We need a robot that carries totes around electronics plants, so that people stop pushing trolleys between stores and lines. It takes a stack of two antistatic totes (600 x 330 x 190 mm each, 60 kg together), finds its own way, docks end-on to a roller station and hands the stack over by itself within 8 seconds. The stack must stay aboard whatever happens on the way. We'll sell the base with other tops later, so rate it for 200 kg including whatever is bolted on.

The stations exist: roller tops 617 mm high, ends overhanging their legs by 100 mm. Our carrying surface has to match within 3 mm, with a gap under 40 mm. Doors limit us to 620 mm wide and parking bays to 900 mm long. It only turns on the spot at crossings, which have 2.2 m clear. Top speed is 1.5 m/s. Floors are dry but have dips up to 10 mm deep. The lift table at the mezzanine takes 200 kg, so keep the empty robot under 140 kg. It must run 8 hours and recharge itself at a dock that we'll build to suit. Static has to drain to the floor, and people walk alongside, so ISO 3691-4 applies.

We expect 200 a year. Aim for 12,000 euros each to build and no more than 20,000 euros of tooling in total. We're an ordinary vehicle and machine builder: our own machining, fabrication, paint and assembly, with regular suppliers for castings, mouldings, extrusions, printed parts, rubber, springs, plastics forming, electronics and drives.

# The design

## What the brief loads

The robot is estimated at 128 kg empty, about 40 kg of it the tote module. That gives two cases: 188 kg with totes, and about 288 kg with 200 kg on the base.

The totes lie lengthwise. Across the robot, 600 mm of tote plus two 48 mm guards would be 696 mm, past the 620 limit. The body comes out 564 mm wide and 774 mm long over the contact edges.

## Choices that shape the layout

| Taken | Alternative | Why the alternative loses |
|---|---|---|
| Driven axle near mid-length, caster at each corner | Axle 150 mm from one end | Circle grows from 920 to about 1,320 mm; with 0.5 m free all round it needs 2.32 m, and crossings have 2.2 |
| Sprung drive wheels | Wheels fixed in the frame | Over a 10 mm dip the casters hold the frame up and the tyre hangs |
| Right-angle reducers, motors pointing forward | Inline gearmotors | Even at 620 mm wide, the 128 mm motor and the floor camera's 110 mm mount leave 23 mm for a 15:1 reducer |
| Flat belt on a slider bed | Driven rollers | Every roller adds bearings, a drive and a finger gap; the belt needs two rollers |
| Lifting stop gate | Belt friction alone | Friction holds a normal stop (60 x 1.5 = 90 N), but not a belt that runs forward through a fault |
| Covers formed from sheet | Moulded covers | One mould for a half-metre cover could use up the tooling budget |

## Keeping two tyres on the floor

Each 150 mm wheel hangs on a 12 mm steel arm. Its pivot is 170 mm ahead of the axle and 63 mm above the floor. A spring on the arm's tail, 280 mm from the pivot, is set to 200 N by a locknut. That puts 200 x 280/170 = 329 N on the tyre, and about 405 N with the drive's own weight. Rubber stops allow 11.6 mm each way at the wheel.

The low pivot limits how far braking unloads a tyre: 63/170 = 0.37 of the drive force acts on its load. At friction 0.6 each tyre holds 0.6 x 405/(1 + 0.6 x 0.37) = 199 N. With totes that allows 2 x 199/188 = 2.12 m/s², against a hardest stop of 1.5. At 288 kg it allows only 1.4, so a top that takes the loaded robot past 200 kg comes with its own settings for drives, safety controller and scanner: stops at 1 m/s² and a field of 1.2 + 1.13 - 0.75 = 1.6 m. With both wheels 10 mm down in a dip, each spring loses 200/68 x 10 x 280/170 = 48 N and each tyre 80 N, which leaves 1.7 and 1.1 m/s².

Accelerating 188 kg at 1 m/s² with 2% rolling drag takes (188 + 37)/2 x 0.075 = 8.4 N m a wheel; 288 kg takes 12.9. The 400 W servo and 15:1 reducer give 17 N m rated and 45 peak. At 200 rpm the robot does 1.57 m/s. The reducer's own sealed output bearings carry the wheel.

The casters are rated 150 kg each. At 288 kg they average 51 kg, but a floor that leaves two of them carrying the load of all four brings those two to about 103 kg, which is more than 100 kg casters bear. Their height and swing are fixed, since the wheels turn 3 mm from the tub.

## Handing over the stack

Roller tops and bed lie at 615 mm, and the 2 mm belt brings the surface to 617. The belt's nose is 13 mm behind the module's face, which leaves 27 mm of the permitted gap for docking. The front contact edge reaches 34 mm further out, under the station's overhang.

The belt motor gives 10 N m and 150 rpm. A 24:40 toothed belt turns this into about 16 N m and 90 rpm at the roller, or 0.245 m/s. Conveying takes 600 x 0.3 x 0.026 = 4.7 N m. Slipping under a blocked stack adds 300 N, for about 12.5 N m in all.

The gate is sized for that 300 N. Totes touch it about 625 mm up. Each of its two 16 mm rods runs in two long ball bushes 72 mm apart, and the upper one sees 150 x (625 - 369)/72 = 533 N. The 4 mm gate's weakest section, through the screw holes of its foot, has 300 x 81/364 = 67 MPa on average, and more close to the two rods. The actuator only lifts, because the belt backs the totes off before the gate sinks.

Fingers decide the details. Bars fill the nips beside the gate, the rear stop stands 5 mm off the belt with the idler at mid-travel, and the sunk gate stands square to the belt.

## People alongside

A front scanner looks out through a slot under the fascia. Braking from 1.5 m/s takes 1.5²/(2 x 1.5) = 0.75 m, and its field is 1.2 m. Nothing scans the rear, so reverse is held to 0.2 m/s. That takes 13 mm of braking plus reaction, or 20 plus reaction with a heavy top, and the 44 mm rear edge gives 32 mm. Stop buttons sit on the rear, on the right guard and behind the left one. A stop removes drive torque and opens two contactors in series, which cuts belt and gate too.

## Pieces at 200 a year

| Pieces | Material | Process and what it asks |
|---|---|---|
| Chassis pan, side plates, cross member | S235, 4 mm | Laser, fold, weld; open sections |
| Swing arms, bosses | S235 | Laser, turn, weld; bush seats reamed after welding |
| Pivot pins | 42CrMo4 | Turned, hardened, ground |
| Wheels | C45 hub, NBR tread | Turned and broached; tread moulded on |
| Deck; trays, battery holder | Aluminium 6061, 6 mm; 5052, 2 mm | Laser, fold; light, for the lift table |
| Base covers | ABS, 3 mm; fascia 4 mm | Cut flat, bent hot where they turn a corner; one curvature |
| Module frame | S235 tube, 25 mm | Sawn, welded; shims take up the error |
| Conveyor sides; bed | 6061, 6 mm; stainless 304, 2 mm | Laser; drilled in a jig, or folded |
| Rollers | S235 | Turned; journals pressed in |
| Bearing and jack blocks, gate guide | 6061 | Milled |
| Gate; glide strip | S235, 4 mm; acetal | Folded; cut |
| Module panels; guards | DC01, 1.2 and 1.5 mm | Laser, fold, powder coat |
| Three circuit boards | FR4 | Assembled outside |

Bought: motors, reducers, drives, casters, battery, scanner, safety controller, computer, actuator, bushes, bearings and belts.

## Power and cables

The 48 V, 37.5 Ah battery holds 1,800 Wh, which is 10 hours at 180 W. Recessed pads at the rear take 20 A from the dock and are dead away from it. Motor leads loop over the arm pivots, where they move least. Drive power runs along the side plates, away from most signals. One cable rises through a deck grommet to the module and has a plug pair there.

## Building it and getting back in

The order is frame, casters, drives, electrics, battery, covers, deck, module frame, gate, conveyor, panels. For a belt change the conveyor is lifted out, and its left side then comes off over the bearings. Fuses are reached from the rear, behind the tail cover and the button plate. The electronics tray is reached by taking off a guard and a side panel and sliding a hatch out sideways. The battery needs the whole module lifted off; I accept that because the battery is sized for a shift and charges in place.

## Against the brief

- Two totes, 60 kg: met for belt torque, 12.5 of 16 N m. Against the belt the gate has 67 MPa on average where S235 yields at 235; the peak beside the rods has to be worked out with the new front stop.
- Stack stays aboard: missed in a collision, else to be tested. The gate stands 28 mm above the belt; a collision is a harder case than a stop. A wall stops the robot within the front edge's 18 mm, but the stack slides on across the 29 mm to the gate and strikes it at nearly 1.5 m/s. The front stop must take up 60 x 1.5²/2 = 68 J by its own give, 3,400 N on average over 20 mm and not 300, reach the upper tote and still open in 1.7 s.
- 200 kg on the base: met for grip, with stops at 1 m/s² where the tyres hold 1.4, or 1.1 in a dip, and for the casters, with 103 kg on casters rated 150 on a bad floor. Not shown for the frame: the bending of its 4 mm shelves over those casters has to be worked out before release.
- Width 620, length 900: met, 564 and 774 mm; the width is 528 over the lower covers plus 2 x 18 for the contact edges at the corners, and flank edges of the same depth won't add to it.
- Crossings 2.2 m: met, 920 + 2 x 500 = 1,920 mm.
- Finding its own way: scanner, floor camera, inertial unit and computer are in; the navigation software is still to be chosen and tried on real routes.
- 1.5 m/s: met, 1.57.
- Dips of 10 mm: met at the drive wheels, 11.6 mm; the ride is to be tested.
- Station height and gap: 617 mm nominal; the 3 mm and 40 mm are to be tested when docking. Nothing in the model adjusts the height, so the tolerances from floor to belt must be summed first.
- Handover in 8 s: met by calculation, 1.7 s for the gate and 640/245 = 2.6 s for the belt, plus ramps and backing off the gate.
- 8 hours: 10 with a new battery; to be tested. At 80% capacity 31.5 Ah would last only 6.7, so the battery has 8 x 180/(0.8 x 48) = 37.5 Ah, for about 3 kg more. With the cells of a 31.5 Ah pack it would stand 39 mm taller, with 23 mm free under the hatch, so it has denser cells, 1,800 Wh in a case of 9.8 litres; the 180 W has to be measured before it's ordered.
- Recharging itself: pads provided; to be tested with the dock.
- Under 140 kg: estimated at 128, before the flank edges and new front stop; to be weighed. With totes that is 188 kg on the 200 kg lift table; a robot loaded past 200 kg must keep off it.
- Static: antistatic belt, conductive casters and a drag strap; to be tested.
- ISO 3691-4: missed in turns, else to be tested. Between the corners the flanks have neither scanner nor contact edge, so routes must keep 0.5 m free round every turn. The corners swing at 0.1 m/s at most, which takes 0.1²/(2 x 1.5) = 3 mm of braking, or 5 with a heavy top, and about 5 of reaction. Edges that thin to 9 mm can't give those 10 mm, so they are at least 18 mm deep round the corners; their give is to be tested. Edges 18 mm deep must also run along both flanks. How they cross the open wheel arches, come off with the skirts and join the edge circuits has to be worked out.
- 200 a year: suits cut, folded and welded work.
- 12,000 euros to build, 20,000 tooling: not costed; parts, labour and tooling have to be priced before release. Sheet covers, simple forms and bought drives serve both.

The model below still has bare flanks and a gate that is sized for 300 N. I won't release it until the flank edges and the stronger front stop are in, and the shelves' bending and the costs are worked out.

design.py (build123d, millimetres) builds the pieces and their assembly, and ends with product, the parts list, where each made piece names the folder of its shop programs. Its other words: bodies: what moves as one, the first standing still; joins: how the copies of a body hold; joints: a tree, each at 0 in the pose drawn; after: joints that move first; loose: taken away before the rest moves; stops: copies that meet at the end of a range; couples: gears, screws, belts and cables; rolls: how it runs on the floor; springs: their two ends; order: each copy with the way it comes from, and how far; show: about six seconds of the product at work; along: threaded on before the wire is fixed; carries: the load of its use; yearly: how many are made in a year; spec: the ratings, loads, sizes and flows of such a product; drives: what moves each axis; tools: tool points with their payload; unit: two parts of one bought reducer or screw; harnesses: wires and cables with their ends, holds and runs, cut to length. Part 1 of 5:

FILE: design.py
"""Tote-carrying mobile robot: a sprung differential-drive base under a belt module with a lifting stop gate.

x runs across the robot, the front faces -y, and heights count from the floor.
"""
import math
from collections import defaultdict

from build123d import *


SIDES = (1, -1)  # right and left, or rear and front
RIGHT, LEFT, REAR, FRONT, UP, DOWN = (1, 0, 0), (-1, 0, 0), (0, 1, 0), (0, -1, 0), (0, 0, 1), (0, 0, -1)
CLEAR = {3: 3.4, 4: 4.5, 5: 5.5, 6: 6.6, 8: 9}  # ISO 273, medium
PITCH = {3: 0.5, 4: 0.7, 5: 0.8, 6: 1, 8: 1.25, 12: 1.75}
CLINCH = {3: (4.2, 6.3, 1.5), 4: (5.4, 7.9, 2), 5: (6.4, 8.7, 2), 6: (8.7, 11, 4), 8: (10.5, 12.7, 5.5)}  # shank, body, height
SUNK = 2.24  # ISO 10642 head, in thread diameters
LEAD_IN = 0.5


def grid(us, vs):
    return [(u, v) for u in us for v in vs]


def about(centre, points):
    return [(centre[0] + u, centre[1] + v) for u, v in points]


def pm(size):
    return (size, -size)


def square_on(circle):
    """Four holes on a pitch circle, at the corners of a square."""
    return grid(pm(circle / math.sqrt(8)), pm(circle / math.sqrt(8)))


# ---- Skin of the base: every corner is rounded about the same four centres
CORNER_X, CORNER_Y = 208, 300
LOWER_R, UPPER_R, BUMPER_R = 56, 60, 74
COVER_T, COVER_LEG, SEAM = 3, 20, 1
SIDE_Y = CORNER_Y - COVER_LEG - SEAM
SKIRT_Z, SLOT_Z, FASCIA_Z, BASE_TOP = 32, 182, 205, 275
SIDE_SEAM = (85, 89)
SHOULDER_R, SHOULDER_X, FASCIA_END_R = 8, 240, 10
FASCIA_T, GLUE_LINE = UPPER_R - LOWER_R, 0.1
BUMPER_Z, BUMPER_H, BUMPER_LEG, FRONT_EDGE = 64.5, 39, 14, 18
REAR_EDGE = 44  # gives 32 mm; a stop from the reversing speed takes 22, or 29 with a heavy top
PAD_Z, PAD_H, PAD_T, PAD_X, PAD_LEG = 102, 14, 3, 188, 16
LIGHT_W, LIGHT_Z, LIGHT_GAP_X, LIGHT_ANGLE, LIGHT_R = 8, (215, 266), 184, 58, 10
SEGMENTS, SEGMENT_L, GUIDE_START = grid(range(-55, 56, 22), [LIGHT_Z[1]]), 18, 68
SPOTS, SPOT_HOLE = grid(pm(113), [243]), 22.3  # IEC 60947 22 mm panel hole
BEZEL, BEZEL_R = (46, 32, 1), 10
SIDE_LIGHT_Z, DIFFUSER_H, SIDE_LIGHT_X = 193.5, 19, 222
STRIP_T, STRIP_W = 2, 16
LENS_T, STRIP_WAY, TAPE_W = FASCIA_T - STRIP_T, STRIP_T + 0.4, 5  # the fascia takes 5 mm COB tape
STRIP_LINK, STRIP_SOCKET, STRIP_SOCKET_D = 2.4, (-196, LIGHT_Z[0]), 9  # twin lead between the lengths of LED tape, and their socket

# ---- Welded frame
PLATE_T, PLATE_R = 4, 4
FRAME_X = CORNER_X + LOWER_R - COVER_T
INNER_X = FRAME_X - PLATE_T
FLOOR_Z, SHELF_Z, TUB_Y = 32, 112, 200
BAR_R = LOWER_R - COVER_T
SHELF_R = BAR_R - PLATE_T
BAR_H, BAR_LEG = 40, 15
STRUT_L, STRUT_H, STRUTS_X = CORNER_Y + SHELF_R - TUB_Y - PLATE_T, 30, pm(32) + pm(108)
FRAME_TOP, FLANGE_X = 266, 226
ARCH_R, ARCH_X = 84, 172
SPANNER_WINDOW, SPANNER_WINDOW_AT = (80, 36), (120, 164)
CROSS_Y, CROSS_Z, CROSS_FLANGE = -238, (173, 256), 24
STAY_L, STAY_H, STAYS_X = CORNER_Y + BAR_R + CROSS_Y - 0.5, 16, pm(75)
DECK_T, DECK_X, DECK_R = 6, 259, {1: UPPER_R - COVER_T - 2.5, -1: BAR_R - 1}
DECK_Z = FRAME_TOP + DECK_T
DECK_SCREWS = grid(pm(239), (-210, -70, 70, 210))
MODULE_BOLTS = grid(pm(200), pm(280))
DOWEL_D, DOWEL_L, DOWEL_STEP, DOWEL_HOLE = 8, 12, 20, 8.5
MODULE_DOWELS = [(s * (MODULE_BOLTS[0][0] + DOWEL_STEP), -s * MODULE_BOLTS[0][1]) for s in SIDES]
PANEL_PINS = grid(pm(150), pm(328))
DECK_GROMMET, DECK_GROMMET_D = (-138, 290), 38
HATCH, HATCH_R, HATCH_LAP, HATCH_T = (384, 432), 10, 12, 2
HATCH_SCREWS = grid(pm(HATCH[0] / 2 + HATCH_LAP / 2), pm(170))
GROMMET_D, EDGE_GROMMETS, LIGHT_GROMMET = 20, [(s * 85, s * 305) for s in SIDES], (0, 228)
END_COVER_SCREWS = grid(pm(290), (125, 165))
SIDE_COVER_SCREWS = grid(pm(255), (105, 165)) + [(0, 175)]
SKIRT_SCREWS = grid(pm(255) + pm(100), [58])
FASCIA_SCREWS = grid(pm(290), (220, 246))
SHOULDER_SCREWS = grid([248], (-150, 0, 150))
RAIL_T, RAIL_H, RAIL_LEG = 2, 25, 10
RAIL_SCREWS = grid(pm(55) + pm(175), [BUMPER_Z])
EDGE_LEAD, LEAD_HOLE = (EDGE_GROMMETS[1][0], BUMPER_Z), 13
STRIP_LEADS = grid(pm(232), [SIDE_LIGHT_Z])
SLOT_FLOOR_Z = CROSS_Z[0] + PLATE_T
SLOT_POSTS, SLOT_SCREWS = grid(pm(150), [-338]), grid(pm(200), [-252])
DRAG_AT, DRAG_W, DRAG_T = (0, 62), 25, 3
DRAG_TAIL, DRAG_R = 35, 20  # the strap is longer than its drop, so its tail lies on the floor

# ---- Casters
CASTERS = grid(pm(180), pm(270))
CASTER_H, CASTER_D, CASTER_W, CASTER_TRAIL = 100, 75, 26, 25
CASTER_PLATE, CASTER_BOLTS = (80, 64, 4.5), grid(pm(30), pm(22))
CASTER_PAD, CASTER_PAD_BORE = (84, 68, SHELF_Z - PLATE_T - CASTER_H), 30

# ---- Drive module: z outboard from the arm's inner face, x rearward from the axle
WHEEL_D, WHEEL_W, TRACK = 150, 45, 440
AXLE_Z = WHEEL_D / 2
ARM_X, ARM_T, ARM_R, ARM_TAIL, ARM_TAIL_H = 178, 12, 35, 88, 32
PIVOT, PIVOT_DROP, PIVOT_D, PIN_ACCESS_D = 170, 12, 16, 44  # long and low: 0.37 of the drive force acts on the wheel's load
PIVOT_Z, ARM_EYE_R = AXLE_Z - PIVOT_DROP, ARM_R - PIVOT_DROP
BOSS_D, BOSS_COLLAR_D, BOSS_L, BOSS_BORE = 28, 34, 76, 20
BUSH_L, BUSH_FLANGE = 18, (24, 2)
CLEVIS_T, CLEVIS_R, CLEVIS_W, CLEVISES = 5, 5, 44, grid(pm(ARM_X + ARM_T / 2), [-PIVOT])
JIG_PINS, JIG_PIN_D = grid(pm(20), [0]), 6  # two pins through clevis and pan set the wheel's toe for welding
CLEVIS_GAP = BOSS_L + 2 * BUSH_FLANGE[1] + 0.6
CLEVIS_OUT = CLEVIS_GAP + 2 * CLEVIS_T
PIN_L, PIN_END, PIN_FLAT = 99, 7, 5
KEEPER, KEEPER_SLOT, KEEPER_SCREWS = (30, 15, 3), 3.2, grid(pm(9), [14])
SPIGOT_D, REDUCER_BOLTS = 40, square_on(52)
SERVO_SIDE, SERVO_SPIGOT, SERVO_SHAFT, SERVO_BOLTS = 60, 50, 14, square_on(70)
SERVO_IN, SERVO_FACE, RATIO = 85, 65, 15
STATOR_L, BRAKE_L, ENCODER_L, GLAND_H = 74, 30, 24, 8
MOTOR_LEAD, ENCODER_LEAD, ENCODER_GLANDS = 62, 116, 8  # one encoder lead for the drive, one for the safety controller
AXLE_D, AXLE_KEY = 20, (22, 6, 6)  # DIN 6885 A
HUB_D, HUB_L, HUB_RECESS = 130, 28, 110
HUB_AT = TRACK / 2 - WHEEL_W / 2 - ARM_X
WASHER_D, WASHER_T = 32, 4
SPRING_AT = (203, 110)
SEAT_T, SEAT_Y, SEAT_W, SEAT_HOLE, SEAT_POCKET = 8, (78, 135), 2 * (SPRING_AT[0] - ARM_X), 17, (41, 3)
SPRING_D, SPRING_WIRE, SPRING_COILS, SPRING_FREE, SPRING_FITTED = 40, 3.6, 12, 153, 85  # 200 N, and 405 N on the tyre
SPRING_Z = AXLE_Z + SEAT_T / 2 - SEAT_POCKET[1]
RING_D, RING_T, SEAT_TRAVEL = 24, 8, 20  # 12 mm each way at the wheel
ROD_D, ROD_SPARE, ROD_FLATS, ROD_TAP = 12, 13, 22, 14
ROD_FOOT = AXLE_Z - SEAT_T / 2 - SEAT_TRAVEL - RING_T - FLOOR_Z
CAP_D, CAP_T, CAP_PILOT = 42, 6, (30, 8)
CAP_REACH = SPRING_FITTED - SEAT_TRAVEL - RING_T
ROD_L = SPRING_Z + SPRING_FREE + CAP_T + ROD_SPARE - FLOOR_Z  # the locknut goes on and comes off with the spring free
ROD_THREAD = SPRING_FREE - SPRING_FITTED + 2 * ROD_SPARE
HOOD_T, HOOD_X, HOOD_TOP, HOOD_SKIRT = 2, ARM_X + ARM_T + 2, 172, 116  # the wheel housing clears the tread by 8 mm at full bump
HOOD_NOTCH, HOOD_TAB, HOOD_SCREWS = (ARM_X + SEAT_W + 3, 102), (22, 30), grid(pm(98), [124])
ARM_SWING = round(math.degrees(math.asin(SEAT_TRAVEL / (PIVOT + SPRING_AT[1] + RING_D / 2))), 2)

# ---- Battery
BATTERY, BATTERY_Y = (320, 150, 204), 120
HOLDER_T, HOLDER_R, HOLDER_LIP, HOLDER_BACK, HOLDER_SIDE, HOLDER_TONGUE, HOLDER_TAB = 2, 3, 26, 68, 110, 50, 26
HOLDER_X, HOLDER_FLARE = BATTERY[0] / 2 + 1 + HOLDER_T, (8, 14)
BATTERY_Z = FLOOR_Z + HOLDER_T
HOLDER_SCREWS, HOLDER_FLOOR_SCREWS = grid(pm(95), (48, 86)), grid(pm(130), (65, 135))
STRAP_W, STRAP_T, STRAP_PAD = 40, 3, (280, 36, 4)
STRAP_Z = BATTERY_Z + BATTERY[2] + 3
STRAP_SCREWS = grid(pm(HOLDER_X + 14), [BATTERY_Y])
BATTERY_SOCKET_Z, BATTERY_SOCKETS = 212, {"main": 88, "charge": -62, "data": -25}

# ---- Electrics: each unit is (width, length, height) and its screw holes
TRAY_T, TRAY_Z = 2, 134
TRAY_WIDE, TRAY_NARROW, TRAY_Y, TRAY_LIP = 223, 170, (-228, -88, 39), 14
TRAY_FRONT, TRAY_REAR = grid(pm(100), [-218]), grid(pm(156), [-46])
MOTOR_WINDOW, MOTOR_WINDOW_Y = (40, 92), -152
CAMERA_WINDOW, CAMERA_WINDOW_AT = (44, 52), (28, -68)
STANDOFF_H, BOARD_T, BOARD_R, BOARD_INSET, BOARD_HOLE = 10, 1.6, 3, 5, 3.2
IO_BOARD, IO_AT = (140, 104), (-72, -22)
POWER_BOARD, POWER_AT = (176, 104), (-27, 267)
MODULE_BOARD, MODULE_BOARD_AT = (120, 90), (0, 110)
EAR_T = 4
COMPUTER, COMPUTER_HOLES, COMPUTER_AT = (124, 92, 48), grid(pm(52), pm(52)), (0, -160)
DRIVE, DRIVE_HOLES, DRIVES_AT = (76, 104, 30), grid(pm(26), pm(58)), grid(pm(180), [-158])
DRIVE_SOCKETS = {"control": 41, "motor": 18, "encoder": -14, "power": -39}
SOCKET_H = 9
SAFETY, SAFETY_AT = (45, 96, 52), (105, -22)
SAFETY_SOCKETS = {"main": ((0, 0), "Micro-Fit 2x12"), "drives": ((0, -20), "Micro-Fit 2x4"), "edges": ((0, 32), "Micro-Fit 2x2"),
                  "right": ((11, -39), "Micro-Fit 2x3"), "left": ((-11, -39), "Micro-Fit 2x3")}
EDGE_RELAY, EDGE_RELAY_AT, EDGE_RELAY_SOCKET = (22.5, 96, 52), (70, SAFETY_AT[1]), (0, 32)
DIN_W, DIN_H, DIN_L, DIN_HOLES = 35, 7.5, 144, [(-64, 0), (8, 0)]  # EN 60715 top-hat rail
SHORT_DIN_L, SHORT_DIN_HOLES, SHORT_DIN_AT = 104, grid(pm(44), [0]), (93, SAFETY_AT[1])
DIN_AT = (172, 270)
CONTACTOR, CONTACTORS_X, POLE_Y = (45, 72, 62), (140, 186), 25
FUSE_HOLDER, FUSE_X = (27, 80, 62), 224
END_BRACKET = (6, 44, 28)  # one closes each end of a rail's row of units
CONVERTER, CONVERTER_HOLES, CONVERTERS_AT = (84, 54, 32), grid(pm(48), [0]), grid([-181], (252, 310))
NET_BOX, NET_HOLES, SWITCH_AT, WIRELESS_AT = (56, 72, 24), grid([0], pm(46)), (192, -274), (-192, -274)
PORTS = (19, 0, -19)
SPEAKER_HOLES, SPEAKER_AT = grid([0], pm(29)), (-124, -303)
CAMERA, CAMERA_HOLES, CAMERA_LENS = (40, 40, 36), grid(pm(27), [0]), 26
CAMERA_PLATE, CAMERA_POSTS, CAMERA_POST = (110, 46, 4), grid(pm(48), [0]), 50
CAMERA_Z = FLOOR_Z + CAMERA_POST + CAMERA_PLATE[2]
CAMERA_EYE = 80  # opens 120 mm of floor to view: a 50 mm code is read 25 mm off its place
IMU, IMU_HOLES, IMU_AT = (36, 36, 16), grid(pm(25), [0]), (0, -110)
SCANNER_AT, SCANNER_SIDE, SCANNER_HEAD_D, SCANNER_Z, SCANNER_HOLES = (0, -315), 64, 52, 130, grid(pm(22), pm(22))
SCANNER_PLATE, SCANNER_PLATE_Y, LEVELLERS = (112, 86, 4), -305, [(46, -337), (-46, -337), (0, -271)]
PANEL_T, PANEL_W, PANEL_FOOT, PANEL_HEAD = 2, 250, 18, 28
PANEL_Y = 334  # charge pads and isolator knob end inside the covers, 42 mm or more behind the safety edge's nose
PANEL_SCREWS, CONTROL_PINS, PANEL_TOP = grid(pm(108), [343]), grid(pm(70), [316]), FRAME_TOP - 2
CONTROL_Z, CONTROLS_X, RESCUE_X, RESCUE_D = 226, {"isolator": 68, "start": 11, "release": -24, "stop": -66}, -98, 8
KEY_RECESS, KEY_LUG = (3.2, 24.1), (3, 23.8, 1.8)  # IEC 60947-5-1 key recess of a 22 mm hole, and the isolator's lug in it
FUSE_WINDOW, FUSE_WINDOW_AT = (136, 80), (-40, 212)  # a hand reaches the blade fuses through it
BUTTON_PLATE, BUTTON_PLATE_AT, BUTTON_POSTS, BUTTON_POST = (168, 60), (FUSE_WINDOW_AT[0], CONTROL_Z), grid(pm(76), pm(22)), 15
BUTTON_Y = PANEL_Y + BUTTON_POST + PANEL_T  # the stop button's head stands 15 mm proud of the tail cover, 25 mm behind the safety edge's nose
CONTROL_WINDOW = (224, 56)
CHARGE_BLOCK, CHARGE_Z, CHARGE_SCREWS = (150, 36, 10), 146, grid(pm(67), [0])
CHARGE_PAD, CHARGE_PAD_R, CHARGE_PADS, CHARGE_SINK, CHARGE_WINDOW = (50, 24, 12), 5, grid(pm(31), [0]), 6, (108, 24)
CHARGE_PAD_SCREWS, CHARGE_POST, CHARGE_POST_HOLE = grid(pm(14), [0]), 10, 10
CHARGE_BLOCK_HOLES = [p for at in CHARGE_PADS for p in about(at, CHARGE_PAD_SCREWS)]
TIE_H, TIE_Y, TIE_Z = 5, (160, 15, -130), (200, 232)

# ---- Skin of the module
MODULE_W, MODULE_L = 540, 680
MODULE_X, MODULE_Y = MODULE_W / 2, MODULE_L / 2
MODULE_Z, END_PANEL_TOP, GUARD_TOP, GUARD_SEAM = 275.5, 552, 705, 497
GAP_X = 222
GUARD_T, GUARD_R, GUARD_LEG = 1.5, 8, 16
SKIN_T, SKIN_R, SKIN_FLANGE = 1.2, 1.2, 22
WINDOW, WINDOW_Z, WINDOW_LAP, WINDOW_T = (48, 18), 477, 5, 2
BELT_W, BELT_T, BELT_TOP = 430, 2, 617
GATE_W, GATE_TOP, GATE_SLOT, GATE_SLOT_Z = 260, 645, (76, 12), 570
TOTE, TOTE_RIM, TOTE_NEST, TOTE_X = (330, 600, 190), 28, 6, 10

# ---- Module frame and conveyor
TUBE, TUBE_WALL, TUBE_R = 25, 2, 3
SLEEVE_D, SLEEVE_HOLE, RIVET_HOLE = 12, 12.2, 6
CHEEK_T, CHEEK_Z, CHEEK_Y = 6, (467, 703), 338
CHEEK_X = GAP_X + CHEEK_T
SHIM = (20, 20, 1)  # chosen at assembly to fill the gap that the welded frame leaves
POST_X, POST_Y = CHEEK_X + SHIM[2] + TUBE / 2, 250
FOOT, FOOT_Y = (64, 64, 6), 264
SILL_Z = DECK_Z + FOOT[2] + TUBE / 2
RAIL_Z, TIE_TUBE_Z = CHEEK_Z[0] + TUBE / 2, CHEEK_Z[0] - TUBE / 2
SILL_L, TIE_L, RAIL_L, POST_L = 2 * POST_X + TUBE, 2 * POST_X - TUBE, 2 * POST_Y + TUBE, RAIL_Z - SILL_Z - TUBE
CHEEK_BOLTS = grid((-247, -60, 215), [RAIL_Z])
SIDE_PANEL_SCREWS = grid([POST_X], (-194, 0, 194))
SIDE_PANEL_Y, SIDE_PANEL_FOOT_Y = MODULE_Y - GUARD_LEG - SEAM, 228
END_PANEL_SCREWS, END_PANEL_EAR = [(-331, 557)], 11  # reached from the belt's end, with the guards on
GUARD_FOOT, HOOK_LIFT = 20, 4
GUARD_STOPS = {1: (UP, GUARD_TOP, [(246, 240)]), -1: (REAR, MODULE_Y, [(-248, 660)])}  # on top of the right guard, behind the left
GUARD_STUDS, STUD_D, STUD_TAP = grid(pm(290), [680]) + grid(pm(110), [640]), 12, 14
STUD_L = MODULE_X - GUARD_T - CHEEK_X
ROLLER_D, ROLLER_WALL, ROLLER_L, CROWN, CROWN_L = 50, 4, 438, 0.6, 70
ROLLER_Z = BELT_TOP - BELT_T - ROLLER_D / 2
DRIVE_Y, IDLER_Y, TAKE_UP = -300, 292, 15
PLUG_D, PLUG_L, PLUG_PRESS, COLLAR_D = 44, 30, 0.05, 19  # H7/s6, home against the step in the tube
BEARING, BEARING_FLOAT = (15, 35, 11), 0.4  # 6202; the outer rings float to take up the sawn and welded lengths
BLOCK, BLOCK_R, BLOCK_SCREWS, BLOCK_MOUTH, BLOCK_SEAT = (62, 62, 14), 4, grid(pm(16), pm(23)), 29, BEARING[2] + 2 * BEARING_FLOAT
JOURNAL_COLLAR = CHEEK_X + BEARING_FLOAT - ROLLER_L / 2
JOURNAL_END = JOURNAL_COLLAR + BEARING[2] + 1
JOURNAL_D, JOURNAL_HOLE = BEARING[0] + 0.01, 24  # press seat for the inner ring
BEARING_PASS = BEARING[1] + 1  # the left side comes off over its floating bearings to change the belt; the right ones locate the rollers
JACK, JACK_Y, JACK_SCREWS, JACK_SCREW_L = (16, 44, 14), 230, grid([0], pm(14)), 55
PULLEY_TEETH, PULLEY_PITCH, PULLEY_BORE, PULLEY_W, PULLEY_X, TIMING_L, TIMING_W = (40, 24), 5, 14, 19, 245, 460, 15  # 5MGT; roller, then motor
PULLEY_KEY, PULLEY_RIM = (14, 5, 5), 3  # DIN 6885 A
PULLEY_D = [teeth * PULLEY_PITCH / math.pi - 1.14 for teeth in PULLEY_TEETH]
TIMING_RUN = (TIMING_L - sum(PULLEY_TEETH) * PULLEY_PITCH / 2) / 2
PULLEY_SPAN = TIMING_RUN - (PULLEY_D[0] - PULLEY_D[1]) ** 2 / (8 * TIMING_RUN)
SHAFT_END = PULLEY_X + PULLEY_W
GEAR_SIDE, GEAR_Z, GEAR_BOLTS, GEAR_PILOT, GEAR_L, BELT_MOTOR_L = 80, 519, square_on(94), 34, 45, 80
GEAR_Y = DRIVE_Y + math.sqrt(PULLEY_SPAN ** 2 - (ROLLER_Z - GEAR_Z) ** 2)
MOTOR_PLATE, MOTOR_SLOTS, MOTOR_SHIFT = (132, 82, 6), grid(pm(52), pm(21)), 6
BAR, BAR_CORNER, BAR_HOLES = 20, 2.5, (-150, 0, 150)
BED_T, BED_R, BED_W, BED_LIP, BARS_Y = 2, 2, 440, 22, (-255, -5, 245)
BAR_Z = BELT_TOP - BELT_T - BED_T - BAR / 2
STOP_BAR, BUFFER = (MODULE_Y - SKIN_T - BAR / 2, 627), (BELT_W, 20, 10)  # 5 mm off the belt, so that no finger is drawn in
CROSS_BARS = grid(BARS_Y, [BAR_Z]) + [STOP_BAR]
# From the rear beam on, the belt creeps 100 mm by its Hall counts, which leaves the tote 9 mm short of the buffer.
# Rear beam dark and gate beam clear: the tote is aboard and the gate may rise. Both clear: it has left the belt.
BARRIERS, BARRIER_EYE, BARRIER_HOLES = grid((200, -324), [652]), (10, 24, 3), grid([0], pm(20))
BARRIER_GROMMET, STOP_GROMMET = (80, 530), (150, 515)
GATE_T, GATE_R, GATE_Y, GATE_FOOT_Z, GATE_FOOT, GATE_STROKE = 4, 4, -336, 542, (160, 70), 50  # sunk, its top stands square to the belt, 2.5 mm off
GATE_RECESS = 1  # the gate's slot is blind, so that it takes no finger
NIP, NIP_R, NIP_L, NIP_GAP, NIP_ANGLE, NIP_SCREWS = (15, 25), 0.5, GAP_X - GATE_W / 2 - 3, 3, 58, grid([0], pm(5))
NIP_PLACE = Pos(0, DRIVE_Y, ROLLER_Z) * Rot(NIP_ANGLE, 0, 0) * Pos(0, -ROLLER_D / 2 - BELT_T - NIP_GAP - NIP[0] / 2, -NIP[1] / 2)
NIP_HOLES = [tuple((NIP_PLACE * Pos(0, *p)).position)[1:] for p in NIP_SCREWS]
GLIDE, GLIDE_Z, GLIDE_SCREWS = (250, 24, 3), 633, grid(pm(105) + (0,), [0])
GUIDE, GUIDE_Z, GUIDE_LEG, GUIDE_LEG_R = (170, 40, 30), 440, (42, 100), 10
BALL_BUSH, BALL_BUSH_FLANGE, BALL_BUSH_SCREWS = (28, 70), (37, 6), square_on(38)  # LMK16LUU, two a rod and 72 apart: 300 N on the gate is 535 N on one
GUIDE_Y = -POST_Y - TUBE / 2 - GUIDE[1] / 2
GATE_RODS, GATE_ROD_D, GATE_ROD_L, GATE_ROD_TAP = grid(pm(64), [0]), 16, 212, 14
PUSH_ROD_D, ACTUATOR_BODY, ACTUATOR_FLANGE = 10, (32, 34), 10
GUIDE_SCREWS, ACTUATOR_HOLES, LINK_HOLES = grid(pm(42), [TIE_TUBE_Z]), grid(pm(23), [0]), grid(pm(32), [GUIDE_Z + 15])
MODULE_TRAY_W, MODULE_TRAY_SCREWS = 200, grid(pm(70), pm(POST_Y))
MODULE_TRAY_Z = SILL_Z + TUBE / 2 + TRAY_T
BELT_DRIVER, BELT_DRIVER_HOLES, BELT_DRIVER_AT = (70, 96, 30), grid(pm(24), pm(54)), (20, -130)

# ---- Sockets and bodies of the bought electrics
COMPUTER_SUPPLY, COMPUTER_LAN, COMPUTER_USB = (-44, 30), (20, 20), (28, 22)
CONVERTER_SOCKET, CAMERA_USB, BELT_SOCKET_Y, PORT_Z = (29, 0), (10, 22), 30, 13
SPEAKER_D, SPOT_L, BUTTON_L, RESCUE_L, ISOLATOR = 44, 29, 44, 13, 48
BARRIER, LINK = (16, 28, 20), (50, 20, 30)

# ---- Connectors of the made boards: place on the board and nets from pin 1 on
LINK_NETS = "+24V +24V GND GND +12V GND CANH CANL K1 K2 PRE T1 T2 ES1 ES2 START EDM BUS_SENSE RELEASE PERMIT EDGE_R EDGE_R_RET".split()
DRIVE_NETS = "+24V GND CANH CANL STO1 STO2 SAFE RELEASE".split()
SPEED_NETS, FIELD_NETS = {1: "RA RA_N RB RB_N", -1: "LA LA_N LB LB_N"}, "FIELD_A1 FIELD_A2 FIELD_B1 FIELD_B2"
EDGE_NETS = {1: "EDGE_R EDGE_R_RET", -1: "EDGE_F EDGE_F_RET"}
MODULE_NETS = "BUS_M GND +24V GND CANH CANL LOOP1 ES1 LOOP2 ES2 VGATE GND".split()
CONNECTORS = {
    "IO board": {
        "J1": ((-40, 35), LINK_NETS),
        "J2": ((46, 30), f"+24V GND T1 T2 ES1 ES2 OSSD1 OSSD2 START K1 K2 STO1 STO2 SAFE EDM RELEASE PERMIT BUS_OK DOCK DOCK_N {FIELD_NETS}".split()),
        "J3": ((56, -8), DRIVE_NETS + SPEED_NETS[1].split()),
        "J4": ((-56, -8), DRIVE_NETS + SPEED_NETS[-1].split()),
        "J5": ((24, -36), "+12V GND CANH CANL".split()),
        "J6": ((-47, -36), f"+24V GND OSSD1 OSSD2 {FIELD_NETS} +24V GND +24V GND +24V HORN".split()),
        "J7": ((-22, -35), "+24V LED_F +24V SPOTS +24V SPOTS".split()),
        "J8": ((54, -33), "+5V GND IMU_TX IMU_RX".split()),
        "J9": ((-60, -22), EDGE_NETS[-1].split()),
        "J10": ((9, -35), "+24V LED_R".split()),
        "J11": ((-5, -35), "+24V LED_L".split()),
        "J12": ((56, 11), " ".join(SPEED_NETS.values()).split()),
        "J13": ((3, 35), f"+24V GND {EDGE_NETS[-1]} {EDGE_NETS[1]}".split())},
    "Power board": {
        "J1": ((72, 33), ["VBAT"]), "J2": ((72, -33), ["GND"]), "J3": ((72, 11), ["VBAT"]), "J4": ((72, -11), ["BUS"]),
        "J5": ((44, -37), ["GND", "BUS_R"]), "J6": ((22, -37), ["GND", "BUS_L"]),
        "J7": ((-68, 22), "VCON GND +24V GND VCON GND +12V GND".split()),
        "J8": ((-64, -6), LINK_NETS),
        "J9": ((-22, 17), "K1 GND K2 GND T1 EDM +24V VGATE PRE_IN PRE_OUT".split()),
        "J10": ((-38, 30), "T1 LOOP1 T2 LOOP2 +24V START VBRAKE RELEASE RESCUE GND".split()),
        "J11": ((-58, -34), MODULE_NETS),
        "J12": ((-18, -30), "CANH CANL".split()),
        "J13": ((-16, 42), EDGE_NETS[1].split()),
        "J14": ((-34, -5), ["CHARGE_N", "PADS"]), "J15": ((-34, -18), ["CHARGE_N", "CHARGE"])},
    "Module board": {
        "J1": ((-35, 29), MODULE_NETS),
        "J2": ((20, -32), "BUS_M GND RUN REVERSE SPEED ALARM".split()),
        "J3": ((-14, -34), "GATE_A GATE_B +24V RAISED LOWERED".split()),
        "J4": ((-46, -14), "+24V GND TOTE_R +24V GND TOTE_F".split()),
        "J5": ((-36, -34), "+24V GND LINK_TX LINK_RX".split()),
        "J6": ((36, 34), "LOOP1 LOOP3 LOOP2 LOOP4".split()),
        "J7": ((15, 34), "LOOP3 ES1 LOOP4 ES2".split())},
}
TERMINAL, TERMINAL_PINS, TERMINAL_HOLE = (10, 10, 7), grid(pm(4.43) + (0,), pm(4.43) + (0,)), 1.85
HEADER_PEG, HEADER_PEG_D = (5.6, 3.5), 1.8  # keys the Mega-Fit header to the board
TERMINALS_ON_BOARD = [CONNECTORS["Power board"][f"J{k}"][0] for k in range(1, 5)]
POWER_TERMINALS, POWER_BOARD_TOP = about(POWER_AT, TERMINALS_ON_BOARD), SHELF_Z + STANDOFF_H + BOARD_T


# ---- Features that many pieces share
ON_BASE = (Align.CENTER, Align.CENTER, Align.MIN)


def spots(way, level, points):
    """Places on a face that looks toward way and lies at level; points are the two other coordinates, in x y z order."""
    k = [abs(c) for c in way].index(1)
    return [Plane((*p[:k], level, *p[k:]), x_dir=REAR if k == 0 else RIGHT, z_dir=way).location for p in points]


def holes(way, level, points, d, depth):
    with Locations(*spots(way, level, points)):
        Hole(d / 2, depth)


def tapped(way, level, points, d, depth):
    """Blind threads, with the tap drill's run-out and point below them."""
    core, deep = d - PITCH[d], depth + 3 * PITCH[d]
    with Locations(*spots(way, level, points)):
        Hole(d / 2, depth)
        Hole(core / 2, deep)
        with Locations((0, 0, -deep - 0.18 * core)):
            Cone(0, core / 2, 0.18 * core, align=ON_BASE, mode=Mode.SUBTRACT)


def sunk(way, level, points, d, depth, hole=None):
    with Locations(*spots(way, level, points)):
        CounterSinkHole((hole or CLEAR[d]) / 2, SUNK * d / 2, depth, 90)


def block(xs, ys, zs, mode=Mode.ADD):
    with Locations(tuple(sum(span) / 2 for span in (xs, ys, zs))):
        Box(*(abs(b - a) for a, b in (xs, ys, zs)), mode=mode)


def disc(d, z0, z1, mode=Mode.ADD, at=Location()):
    with Locations(at * Pos(0, 0, (z0 + z1) / 2)):
        Cylinder(d / 2, abs(z1 - z0), mode=mode)


def rounded(w, h, r, centres=((0, 0),)):
    with BuildSketch() as sketch:
        with Locations(*centres):
            RectangleRounded(w, h, r)
    return sketch.sketch


def slots(length, d, centres=((0, 0),)):
    with BuildSketch() as sketch:
        with Locations(*centres):
            SlotOverall(length, d)
    return sketch.sketch


def folded(points, t, r):
    """Section of a bent sheet: one face runs through points, the metal lies to their left, r is the inner radius."""
    corners = [Vector(p) for p in points]
    runs = [(b - a).normalized() for a, b in zip(corners, corners[1:])]
    lefts = [Vector(-v.Y, v.X) for v in runs]
    mitres = [lefts[0], *((a + b) / (1 + a.dot(b)) for a, b in zip(lefts, lefts[1:])), lefts[-1]]
    others = [p + m * t for p, m in zip(corners, mitres)]
    with BuildSketch() as sketch:
        with BuildLine():
            Polyline(*corners, *others[::-1], close=True)
        make_face()
        for k in range(1, len(corners) - 1):
            outer, inner = (corners[k], others[k]) if runs[k - 1].cross(runs[k]).Z > 0 else (others[k], corners[k])
            fillet(sketch.vertices().sort_by_distance(inner)[0], r)
            fillet(sketch.vertices().sort_by_distance(outer)[0], r + t)
    return sketch.sketch


def hoop(r, t, leg, z):
    """Plan of a strip that runs across the front, round both corners and leg along the sides."""
    x, y = CORNER_X + r, CORNER_Y + r
    return Plane.XY.offset(z) * folded([(-x, leg - CORNER_Y), (-x, -y), (x, -y), (x, leg - CORNER_Y)], t, r - t)


def stepped(z0, steps, bore=0):
    """Half section of a turned piece that starts at z0; each step is a diameter and the z at which it ends."""
    points = [(bore / 2, z0)]
    for d, z1 in steps:
        points += [(d / 2, points[-1][1]), (d / 2, z1)]
    with BuildSketch(Plane.XZ) as sketch:
        Polygon(*points, (bore / 2, steps[-1][1]), align=None)
    return sketch.sketch


def rims(part, *which):
    """The circular edges of a turned piece, each named by its diameter and z."""
    return [e for e in part.edges().filter_by(GeomType.CIRCLE) if any(abs(2 * e.radius - d) < 0.2 and abs(e.arc_center.Z - z) < 0.01
                                                                      for d, z in which)]


def keyseat_outline(key):
    return slots(key[0] + 0.2, key[1] - 0.04)  # P9 width


def keyseat(shaft_d, key, z):
    """A DIN 6885 seat on the +x side of a shaft along z."""
    extrude(key_place(shaft_d, key, z) * keyseat_outline(key), key[2], mode=Mode.SUBTRACT)


def key_place(shaft_d, key, z):
    return Plane((shaft_d / 2 - key[2] / 2 - 0.5, 0, z), x_dir=UP, z_dir=RIGHT).location


def keyway_top(shaft_d, key):
    return shaft_d / 2 + key[2] / 2 - 0.2


def light_outline(width, start, in_bends=None):
    """The room of the lit line: from start along the top of the fascia, down each corner and a short way back; its bends may be narrower."""
    turn, in_bends = math.radians(LIGHT_ANGLE), in_bends or width
    out, along = Vector(math.sin(turn), -math.cos(turn)), Vector(math.cos(turn), math.sin(turn))
    root = Vector(CORNER_X, -CORNER_Y) - along * LIGHT_R
    near, far = root + out * (UPPER_R - 20), root + out * (UPPER_R + 10)
    low, high = LIGHT_Z
    tip, reach = LIGHT_GAP_X + LIGHT_W / 2, -CORNER_Y - UPPER_R - 10
    with BuildPart() as part:
        for z, x in ((high, start), (low, tip)):
            with BuildSketch(Plane.XY.offset(z)):
                Polygon((x, near.Y), (x, reach), (far.X, reach), (far.X, far.Y), (near.X, near.Y), align=None)
            extrude(amount=width / 2, both=True)
        disc(width, 0, near.Y - reach, at=spots(REAR, reach, [(tip, low)])[0])
        with BuildSketch(Plane(near + Vector(0, 0, (low + high) / 2), x_dir=along, z_dir=out)):
            with Locations((-LIGHT_R, 0)):
                RectangleRounded(4 * LIGHT_R + in_bends, high - low + in_bends, LIGHT_R + in_bends / 2)
                RectangleRounded(4 * LIGHT_R - in_bends, high - low - in_bends, LIGHT_R - in_bends / 2, mode=Mode.SUBTRACT)
            with Locations((LIGHT_R, 0)):
                Rectangle(width, high - low - 2 * LIGHT_R)
            Rectangle(4 * LIGHT_R, 2 * (high - low), align=(Align.MIN, Align.CENTER), mode=Mode.INTERSECT)
        extrude(amount=(far - near).length)
        mirror(about=Plane.YZ)
    return part.part


def board_holes(size):
    return grid(pm(size[0] / 2 - BOARD_INSET) + (0,), pm(size[1] / 2 - BOARD_INSET))


def box_tube(length):
    with BuildSketch() as sketch:
        RectangleRounded(TUBE, TUBE, TUBE_R)
        RectangleRounded(TUBE - 2 * TUBE_WALL, TUBE - 2 * TUBE_WALL, TUBE_R - TUBE_WALL, mode=Mode.SUBTRACT)
    extrude(Plane.YZ * sketch.sketch, length / 2, both=True)


# ---- Frame
def make_chassis_pan():
    """A tub for drives and battery between two shelves that stand on the casters."""
    end, wall, low, high = CORNER_Y + SHELF_R, TUB_Y + PLATE_T, FLOOR_Z - PLATE_T, SHELF_Z - PLATE_T
    with BuildPart() as part:
        section = folded([(-end, high), (-wall, high), (-wall, low), (wall, low), (wall, high), (end, high)], PLATE_T, PLATE_R)
        extrude(Plane.YZ * section, INNER_X, both=True)
        uprights = part.edges().filter_by(Axis.Z).group_by(Axis.Y)
        fillet(uprights[0] + uprights[-1], SHELF_R)
        extrude(rounded(2 * (INNER_X - ARCH_X), 2 * ARCH_R, 10, grid(pm(INNER_X), [0])), FLOOR_Z, mode=Mode.SUBTRACT)
        holes(UP, FLOOR_Z, grid(pm(SPRING_AT[0]), [SPRING_AT[1]]), CLEAR[6], PLATE_T)
        holes(UP, FLOOR_Z, [(0, 0)], CAMERA_EYE, PLATE_T)
        holes(UP, FLOOR_Z, [p for at in CLEVISES for p in about(at, JIG_PINS)], JIG_PIN_D, PLATE_T)
        holes(UP, FLOOR_Z, CAMERA_POSTS + about(IMU_AT, IMU_HOLES) + TRAY_REAR, 4, PLATE_T)
        holes(UP, FLOOR_Z, HOLDER_FLOOR_SCREWS, 3, PLATE_T)
        holes(REAR, wall, HOLDER_SCREWS, CLEAR[5], PLATE_T)
        holes(REAR, wall, [DRAG_AT], 4, PLATE_T)
        holes(UP, SHELF_Z, EDGE_GROMMETS, GROMMET_D, PLATE_T)
        holes(UP, SHELF_Z, LEVELLERS, CLEAR[5], PLATE_T)
        holes(UP, SHELF_Z, [p for at in CASTERS for p in about(at, CASTER_BOLTS)], 10, PLATE_T)  # room for the tips of the caster screws
        units = [(SWITCH_AT, NET_HOLES), (WIRELESS_AT, NET_HOLES), (SPEAKER_AT, SPEAKER_HOLES), (DIN_AT, DIN_HOLES),
                 *((at, CONVERTER_HOLES) for at in CONVERTERS_AT)]
        holes(UP, SHELF_Z, SLOT_POSTS + TRAY_FRONT + PANEL_SCREWS + [p for unit in units for p in about(*unit)], 4, PLATE_T)
        holes(UP, SHELF_Z, about(POWER_AT, board_holes(POWER_BOARD)), 3, PLATE_T)
    return part.part


def make_right_side_plate():
    low = FLOOR_Z - PLATE_T
    with BuildPart() as part:
        extrude(Plane.XZ * folded([(FRAME_X, low), (FRAME_X, FRAME_TOP), (FLANGE_X, FRAME_TOP)], PLATE_T, PLATE_R), CORNER_Y, both=True)
        with BuildSketch(Plane.YZ.offset(INNER_X)):
            with Locations((0, low)):
                SlotCenterToCenter(2 * (AXLE_Z - low), 2 * ARCH_R, rotation=90)  # the wheel comes off through this arch
            with Locations((-CORNER_Y, (SLOT_Z + FASCIA_Z) / 2)):
                Rectangle(2 * (CORNER_Y + CROSS_Y + PLATE_T), FASCIA_Z - SLOT_Z)  # the scanner looks out here
            with Locations(SPANNER_WINDOW_AT):
                RectangleRounded(*SPANNER_WINDOW, 6)  # the spring is set through here
            with Locations(*grid(pm(CORNER_Y), [BUMPER_Z])):
                Rectangle(2 * BAR_LEG, BAR_H + 0.4)
        extrude(amount=PLATE_T, mode=Mode.SUBTRACT)
        holes(RIGHT, FRAME_X, [(-PIVOT, PIVOT_Z)], PIN_ACCESS_D, PLATE_T)
        holes(RIGHT, FRAME_X, END_COVER_SCREWS + SIDE_COVER_SCREWS + SKIRT_SCREWS + FASCIA_SCREWS + HOOD_SCREWS, 4, PLATE_T)
        holes(UP, FRAME_TOP, DECK_SCREWS[:4], CLINCH[8][0], PLATE_T)
    return part.part


def make_left_side_plate():
    with BuildPart() as part:
        add(make_right_side_plate())
        mirror(about=Plane.YZ, mode=Mode.REPLACE)
    return part.part


def make_cross_member():
    """Ties the side plates together, and is the rear wall of the scanner slot."""
    back = CROSS_Y + PLATE_T
    with BuildPart() as part:
        extrude(Plane.YZ * folded([(CROSS_Y - CROSS_FLANGE, CROSS_Z[0]), (back, CROSS_Z[0]), (back, CROSS_Z[1])], PLATE_T, PLATE_R), INNER_X,
                both=True)
        holes(REAR, back, [LIGHT_GROMMET], GROMMET_D, PLATE_T)
        holes(REAR, back, STRIP_LEADS, LEAD_HOLE, PLATE_T)
        holes(UP, SLOT_FLOOR_Z, SLOT_SCREWS, 4, PLATE_T)
    return part.part


def make_caster_pad():
    w, l, t = CASTER_PAD
    with BuildPart() as part:
        extrude(rounded(w, l, 6), t)
        holes(UP, t, [(0, 0)], CASTER_PAD_BORE, t)
        holes(UP, t, CASTER_BOLTS, 8, t)
    return part.part


def make_pivot_clevis():
    x, pin = CLEVIS_OUT / 2, PIVOT_Z - FLOOR_Z
    top = pin + CLEVIS_W / 2
    with BuildPart() as part:
        extrude(Plane.XZ * folded([(-x, top), (-x, 0), (x, 0), (x, top)], CLEVIS_T, CLEVIS_R), CLEVIS_W / 2, both=True)
        fillet(part.edges().filter_by(Axis.X).group_by(Axis.Z)[-1], 16)
        holes(RIGHT, 0, [(0, pin)], PIVOT_D, x)
        holes(RIGHT, x, about((0, pin), KEEPER_SCREWS), 4, CLEVIS_T)
        holes(UP, CLEVIS_T, JIG_PINS, JIG_PIN_D, CLEVIS_T)
    return part.part


def make_bumper_bar():
    with BuildPart() as part:
        extrude(hoop(BAR_R, PLATE_T, BAR_LEG, BUMPER_Z), BAR_H / 2, both=True)
        holes(FRONT, -CORNER_Y - BAR_R, RAIL_SCREWS, 13, PLATE_T)  # room for the rail's nuts
        holes(FRONT, -CORNER_Y - BAR_R, [EDGE_LEAD], LEAD_HOLE, PLATE_T)
    return part.part


def make_bumper_strut():
    """Leads a blow on the bumper bar into the wall of the tub."""
    with BuildPart() as part:
        Box(STRUT_L, STRUT_H, PLATE_T)
    return part.part


def make_fascia_stay():
    """Backs the fascia's lower edge from the cross member, above the scanner's beam; the deck backs the upper edge."""
    with BuildPart() as part:
        Box(STAY_L, STAY_H, PLATE_T)
    return part.part


def make_hatch():
    """Over tray and battery. With a side panel off, it slides out between the module's feet."""
    with BuildPart() as part:
        extrude(rounded(*(size + 2 * HATCH_LAP for size in HATCH), HATCH_R), HATCH_T)
        holes(UP, HATCH_T, HATCH_SCREWS, CLEAR[4], HATCH_T)
    return part.part


def make_deck():
    with BuildPart() as part:
        with BuildSketch():
            for end, r in DECK_R.items():
                with Locations((0, end * CORNER_Y / 2)):
                    RectangleRounded(2 * (CORNER_X + r), CORNER_Y + 2 * r, r)
            with Locations(*grid(pm(DECK_X + 10), [0])):
                Rectangle(20, 2 * (SIDE_Y + SEAM), mode=Mode.SUBTRACT)  # room for the shoulder covers
        extrude(amount=DECK_T)
        extrude(rounded(*HATCH, HATCH_R), DECK_T, mode=Mode.SUBTRACT)
        sunk(UP, DECK_T, DECK_SCREWS, 8, DECK_T, hole=10)
        holes(UP, DECK_T, MODULE_BOLTS, CLINCH[8][0], DECK_T)
        holes(UP, DECK_T, MODULE_DOWELS + PANEL_PINS + CONTROL_PINS, DOWEL_D - 0.03, DECK_T)
        holes(UP, DECK_T, [(s * x, y) for s in SIDES for x, y in SHOULDER_SCREWS] + HATCH_SCREWS, 4, DECK_T)
        holes(UP, DECK_T, [DECK_GROMMET], DECK_GROMMET_D, DECK_T)
    return part.part


def make_drag_strap():
    """Conductive rubber that trails on the floor and bleeds off static charge."""
    drop = DRAG_AT[1]
    with BuildPart() as part:
        extrude(Plane.YZ * folded([(-DRAG_W / 2, 0), (drop, 0), (drop, DRAG_TAIL)], DRAG_T, DRAG_R), DRAG_W / 2, both=True)
        tips = part.edges().filter_by(Axis.Z).group_by(Axis.Y)[0] + part.edges().filter_by(Axis.Y).group_by(Axis.Z)[-1]
        fillet(tips, 4)
        holes(UP, DRAG_T, [(0, 0)], CLEAR[4], DRAG_T)
    return part.part


# ---- Drive module
def make_swing_arm():
    """The left arm is the right one turned over."""
    lean, pivot = 2 * math.atan2(PIVOT_DROP, PIVOT), (-PIVOT, -PIVOT_DROP)
    eye = (-PIVOT - ARM_EYE_R * math.sin(lean), ARM_EYE_R * math.cos(lean) - PIVOT_DROP)
    ring = (-ARM_R * math.sin(lean), ARM_R * math.cos(lean))
    tail = (ARM_TAIL, ARM_TAIL_H / 2)
    leave = math.atan2(tail[1], tail[0]) + math.acos(ARM_R / math.hypot(*tail))
    back = (ARM_R * math.cos(leave), ARM_R * math.sin(leave))
    with BuildPart() as part:
        with BuildSketch():
            Polygon(tail, back, ring, eye, (-PIVOT, -ARM_R), (0, -ARM_R), *((x, -y) for x, y in (back, tail)), align=None)
            Circle(ARM_R)
            with Locations(pivot):
                Circle(ARM_EYE_R)
            with Locations((ARM_TAIL, 0)):
                Rectangle(2 * (ARM_TAIL - SEAT_Y[0]), SEAT_T + 0.5, mode=Mode.SUBTRACT)  # takes the spring seat
        extrude(amount=ARM_T)
        holes(UP, ARM_T, [(0, 0)], SPIGOT_D, ARM_T)
        holes(UP, ARM_T, [pivot], BOSS_D, ARM_T)
        chamfer(rims(part, *grid((SPIGOT_D, BOSS_D), (0, ARM_T))), LEAD_IN)
        holes(UP, ARM_T, REDUCER_BOLTS, CLEAR[5], ARM_T)
    return part.part


def make_pivot_boss(stock=0):
    """stock is what the lathe leaves in the bore, for the reamer after welding."""
    half, bore = BOSS_L / 2, BOSS_BORE - 2 * stock
    with BuildPart() as part:
        revolve(stepped(-half, [(BOSS_D - 0.1, ARM_T / 2), (BOSS_COLLAR_D, half)], bore))
        chamfer(rims(part, (BOSS_D, -half), (BOSS_COLLAR_D, half)), LEAD_IN)
        chamfer(rims(part, (bore, -half), (bore, half)), LEAD_IN + stock)
    return part.part


def make_spring_seat():
    length = SEAT_Y[1] - SEAT_Y[0]
    with BuildPart() as part:
        extrude(rounded(SEAT_W, length, 2, [(0, sum(SEAT_Y) / 2 - SPRING_AT[1])]), SEAT_T / 2, both=True)
        holes(UP, 0, [(0, 0)], SEAT_HOLE, SEAT_T)
        holes(UP, SEAT_T / 2, [(0, 0)], *SEAT_POCKET)  # centres the spring's foot
    return part.part


def make_pivot_bush():
    """Its bore is sold E7, and closes to H7 on the mandrel that presses it in."""
    d, t = BUSH_FLANGE
    with BuildPart() as part:
        revolve(stepped(-BUSH_L, [(BOSS_BORE + 0.04, 0), (d, t)], PIVOT_D))
        chamfer(rims(part, (BOSS_BORE, -BUSH_L), (PIVOT_D, -BUSH_L), (PIVOT_D, t)), LEAD_IN)
    return part.part


def make_pivot_pin():
    """The keeper in its slot holds it in and keeps it from turning, so that only the bushes run."""
    shank = PIVOT_D - 0.05
    with BuildPart() as part:
        disc(shank, PIN_END - PIN_L, PIN_END)
        chamfer(part.edges().filter_by(GeomType.CIRCLE), 2 * LEAD_IN)
        block((PIN_FLAT, shank), pm(shank), (0, KEEPER_SLOT), Mode.SUBTRACT)
    return part.part


def make_pin_keeper():
    w, h, t = KEEPER
    with BuildPart() as part:
        extrude(rounded(w, h, 3, [(0, PIN_FLAT + h / 2)]), t)
        holes(UP, t, KEEPER_SCREWS, CLEAR[4], t)
    return part.part

def make_wheel_hub():
    with BuildPart() as part:
        revolve(stepped(0, [(HUB_D, WHEEL_W)], AXLE_D))
        disc(HUB_RECESS, HUB_L, WHEEL_W, Mode.SUBTRACT)
        chamfer(rims(part, (AXLE_D, 0), (AXLE_D, HUB_L), (HUB_RECESS, WHEEL_W)), LEAD_IN)
        block((0, keyway_top(AXLE_D, AXLE_KEY)), pm(AXLE_KEY[1] / 2), (0, HUB_L), Mode.SUBTRACT)
    return part.part


def make_wheel_tread():
    with BuildPart() as part:
        revolve(stepped(0, [(WHEEL_D, WHEEL_W)], HUB_D))
        fillet(rims(part, (WHEEL_D, 0), (WHEEL_D, WHEEL_W)), 4)
    return part.part


def make_wheel_washer():
    with BuildPart() as part:
        disc(WASHER_D, 0, WASHER_T)
        holes(UP, WASHER_T, [(0, 0)], CLEAR[6], WASHER_T)
    return part.part


def make_guide_rod():
    """Stands on the floor of the tub; the locknut on its M12 end sets the spring."""
    with BuildPart() as part:
        revolve(stepped(0, [(RING_D + 2, ROD_FOOT), (ROD_D, ROD_L)]))
        chamfer(rims(part, (ROD_D, ROD_L)), 1.2)
        for s in SIDES:
            block((s * ROD_FLATS / 2, s * RING_D), pm(RING_D), (0, ROD_FOOT), Mode.SUBTRACT)  # spanner flats
        tapped(DOWN, 0, [(0, 0)], 6, ROD_TAP)
    return part.part


def make_spring_cap():
    """Centres the spring, and carries the bump ring on its nose."""
    with BuildPart() as part:
        revolve(stepped(-CAP_REACH, [(RING_D, -CAP_PILOT[1]), (CAP_PILOT[0], 0), (CAP_D, CAP_T)], ROD_D + 0.5))
        chamfer(rims(part, (RING_D, -CAP_REACH), (CAP_PILOT[0], -CAP_PILOT[1]), (CAP_D, CAP_T)), LEAD_IN)
    return part.part


def make_suspension_spring():
    """The room of the coil at its fitted length."""
    with BuildPart() as part:
        revolve(stepped(0, [(SPRING_D, SPRING_FITTED)], SPRING_D - 2 * SPRING_WIRE))
    return part.part


def make_stop_ring():
    with BuildPart() as part:
        revolve(stepped(0, [(RING_D, RING_T)], ROD_D + 0.2))
    return part.part


def make_right_wheel_housing():
    """Keeps what the tread throws off the electrics; the side plate and the swing arm close its sides."""
    t, bend, y, low, edge = HOOD_T, 2 * HOOD_T, ARCH_R + HOOD_T, FLOOR_Z + 1, INNER_X - 0.5
    (tab_w, tab_h), tab_z = HOOD_TAB, HOOD_SCREWS[0][1]
    with BuildPart() as part:
        extrude(Plane.YZ.offset(HOOD_X) * folded([(y, low), (y, HOOD_TOP), (-y, HOOD_TOP), (-y, low)], t, t), edge - HOOD_X)
        block((HOOD_X, HOOD_X + bend), pm(y), (HOOD_TOP - bend, HOOD_TOP), Mode.SUBTRACT)
        extrude(Plane.XZ * folded([(HOOD_X + bend + t, HOOD_TOP), (HOOD_X, HOOD_TOP), (HOOD_X, HOOD_SKIRT)], t, t), ARCH_R - 0.5, both=True)
        for s in SIDES:
            block((HOOD_X, HOOD_X + bend + t), (s * (y - bend - t), s * y), (HOOD_TOP - bend - t, HOOD_TOP), Mode.SUBTRACT)  # corner relief
            block((INNER_X - bend - t, INNER_X), (s * ARCH_R, s * y), [tab_z + z for z in pm(tab_h / 2 + t)], Mode.SUBTRACT)
            tab = [(INNER_X - bend - t, s * ARCH_R), (INNER_X, s * ARCH_R), (INNER_X, s * (ARCH_R + tab_w))]
            extrude(Plane.XY.offset(tab_z) * folded(tab[::s], t, t), tab_h / 2, both=True)
        block((HOOD_X, HOOD_NOTCH[0]), (ARCH_R, y), (low, HOOD_NOTCH[1]), Mode.SUBTRACT)  # the spring seat swings here
        holes(RIGHT, INNER_X, HOOD_SCREWS, CLEAR[4] + 0.5, t)
    return part.part


def make_left_wheel_housing():
    with BuildPart() as part:
        add(make_right_wheel_housing())
        mirror(about=Plane.YZ, mode=Mode.REPLACE)
    return part.part


# ---- Carriers of the electrics
def make_battery_holder():
    x, rear, front = HOLDER_X, TUB_Y, BATTERY_Y - BATTERY[1] / 2 - 0.5 - HOLDER_T
    bend, tab = HOLDER_R + HOLDER_T, HOLDER_X + HOLDER_TAB
    under = STRAP_Z - HOLDER_T
    flare = (front - HOLDER_FLARE[0], FLOOR_Z + HOLDER_LIP + HOLDER_FLARE[1])  # leads the battery in
    with BuildPart() as part:
        along = folded([flare, (front, FLOOR_Z + HOLDER_LIP), (front, FLOOR_Z), (rear, FLOOR_Z), (rear, FLOOR_Z + HOLDER_BACK)], HOLDER_T, HOLDER_R)
        extrude(Plane.YZ * along, x - bend - HOLDER_T, both=True)
        across = folded([(-tab, under), (-x, under), (-x, FLOOR_Z), (x, FLOOR_Z), (x, under), (tab, under)], HOLDER_T, HOLDER_R)
        extrude(Plane.XZ.offset(-(front + rear) / 2) * across, (rear - front) / 2 - bend - HOLDER_T, both=True)
        for s in SIDES:  # the sides rise as tongues to the strap
            block(pm(tab), (BATTERY_Y + s * HOLDER_TONGUE / 2, BATTERY_Y + s * BATTERY[1]), (FLOOR_Z + HOLDER_SIDE, STRAP_Z), Mode.SUBTRACT)
        holes(REAR, rear, HOLDER_SCREWS, CLINCH[5][0], HOLDER_T)
        sunk(UP, BATTERY_Z, HOLDER_FLOOR_SCREWS, 3, HOLDER_T)
        holes(REAR, rear, [DRAG_AT], CLEAR[6], HOLDER_T)  # clears the drag strap's screw
        holes(UP, STRAP_Z, STRAP_SCREWS, CLINCH[5][0], HOLDER_T)
    return part.part


def make_battery_strap():
    with BuildPart() as part:
        extrude(rounded(2 * (HOLDER_X + HOLDER_TAB), STRAP_W, 5), STRAP_T)
        holes(UP, STRAP_T, about((0, -BATTERY_Y), STRAP_SCREWS), CLEAR[6], STRAP_T)
    return part.part


def make_strap_pad():
    with BuildPart() as part:
        extrude(rounded(*STRAP_PAD[:2], 3), STRAP_PAD[2])
    return part.part


def make_electronics_tray():
    front, step, rear = TRAY_Y
    with BuildPart() as part:
        extrude(Plane.YZ * folded([(front, 0), (rear, 0), (rear, TRAY_LIP)], TRAY_T, TRAY_T), TRAY_NARROW, both=True)
        extrude(rounded(2 * TRAY_WIDE, step - front, 5, [(0, (front + step) / 2)]), TRAY_T)
        extrude(rounded(*MOTOR_WINDOW, 10, grid(pm(ARM_X - SERVO_IN), [MOTOR_WINDOW_Y])), TRAY_T, mode=Mode.SUBTRACT)
        extrude(rounded(*CAMERA_WINDOW, 10, [CAMERA_WINDOW_AT]), TRAY_T, mode=Mode.SUBTRACT)
        holes(UP, TRAY_T, TRAY_FRONT + TRAY_REAR, CLEAR[4], TRAY_T)
        holes(UP, TRAY_T, tray_nuts(), CLINCH[4][0], TRAY_T)
        holes(UP, TRAY_T, about(IO_AT, board_holes(IO_BOARD)), CLINCH[3][0], TRAY_T)
    return part.part


def tray_nuts():
    return about(COMPUTER_AT, COMPUTER_HOLES) + [p for at in DRIVES_AT for p in about(at, DRIVE_HOLES)] + about(SHORT_DIN_AT, SHORT_DIN_HOLES)


def make_camera_plate():
    """Bridges the opening in the floor, so that the posts stand outside the camera's view."""
    w, l, t = CAMERA_PLATE
    with BuildPart() as part:
        extrude(rounded(w, l, 6), t)
        holes(UP, t, [(0, 0)], CAMERA_LENS + 6, t)
        holes(UP, t, CAMERA_HOLES, 4, t)
        holes(UP, t, CAMERA_POSTS, CLEAR[4], t)
    return part.part


def make_scanner_plate():
    w, l, t = SCANNER_PLATE
    with BuildPart() as part:
        extrude(rounded(w, l, 6), t)
        holes(UP, t, about((0, -SCANNER_PLATE_Y), LEVELLERS), CLEAR[5], t)
        holes(UP, t, about((0, SCANNER_AT[1] - SCANNER_PLATE_Y), SCANNER_HOLES), CLEAR[4], t)
    return part.part
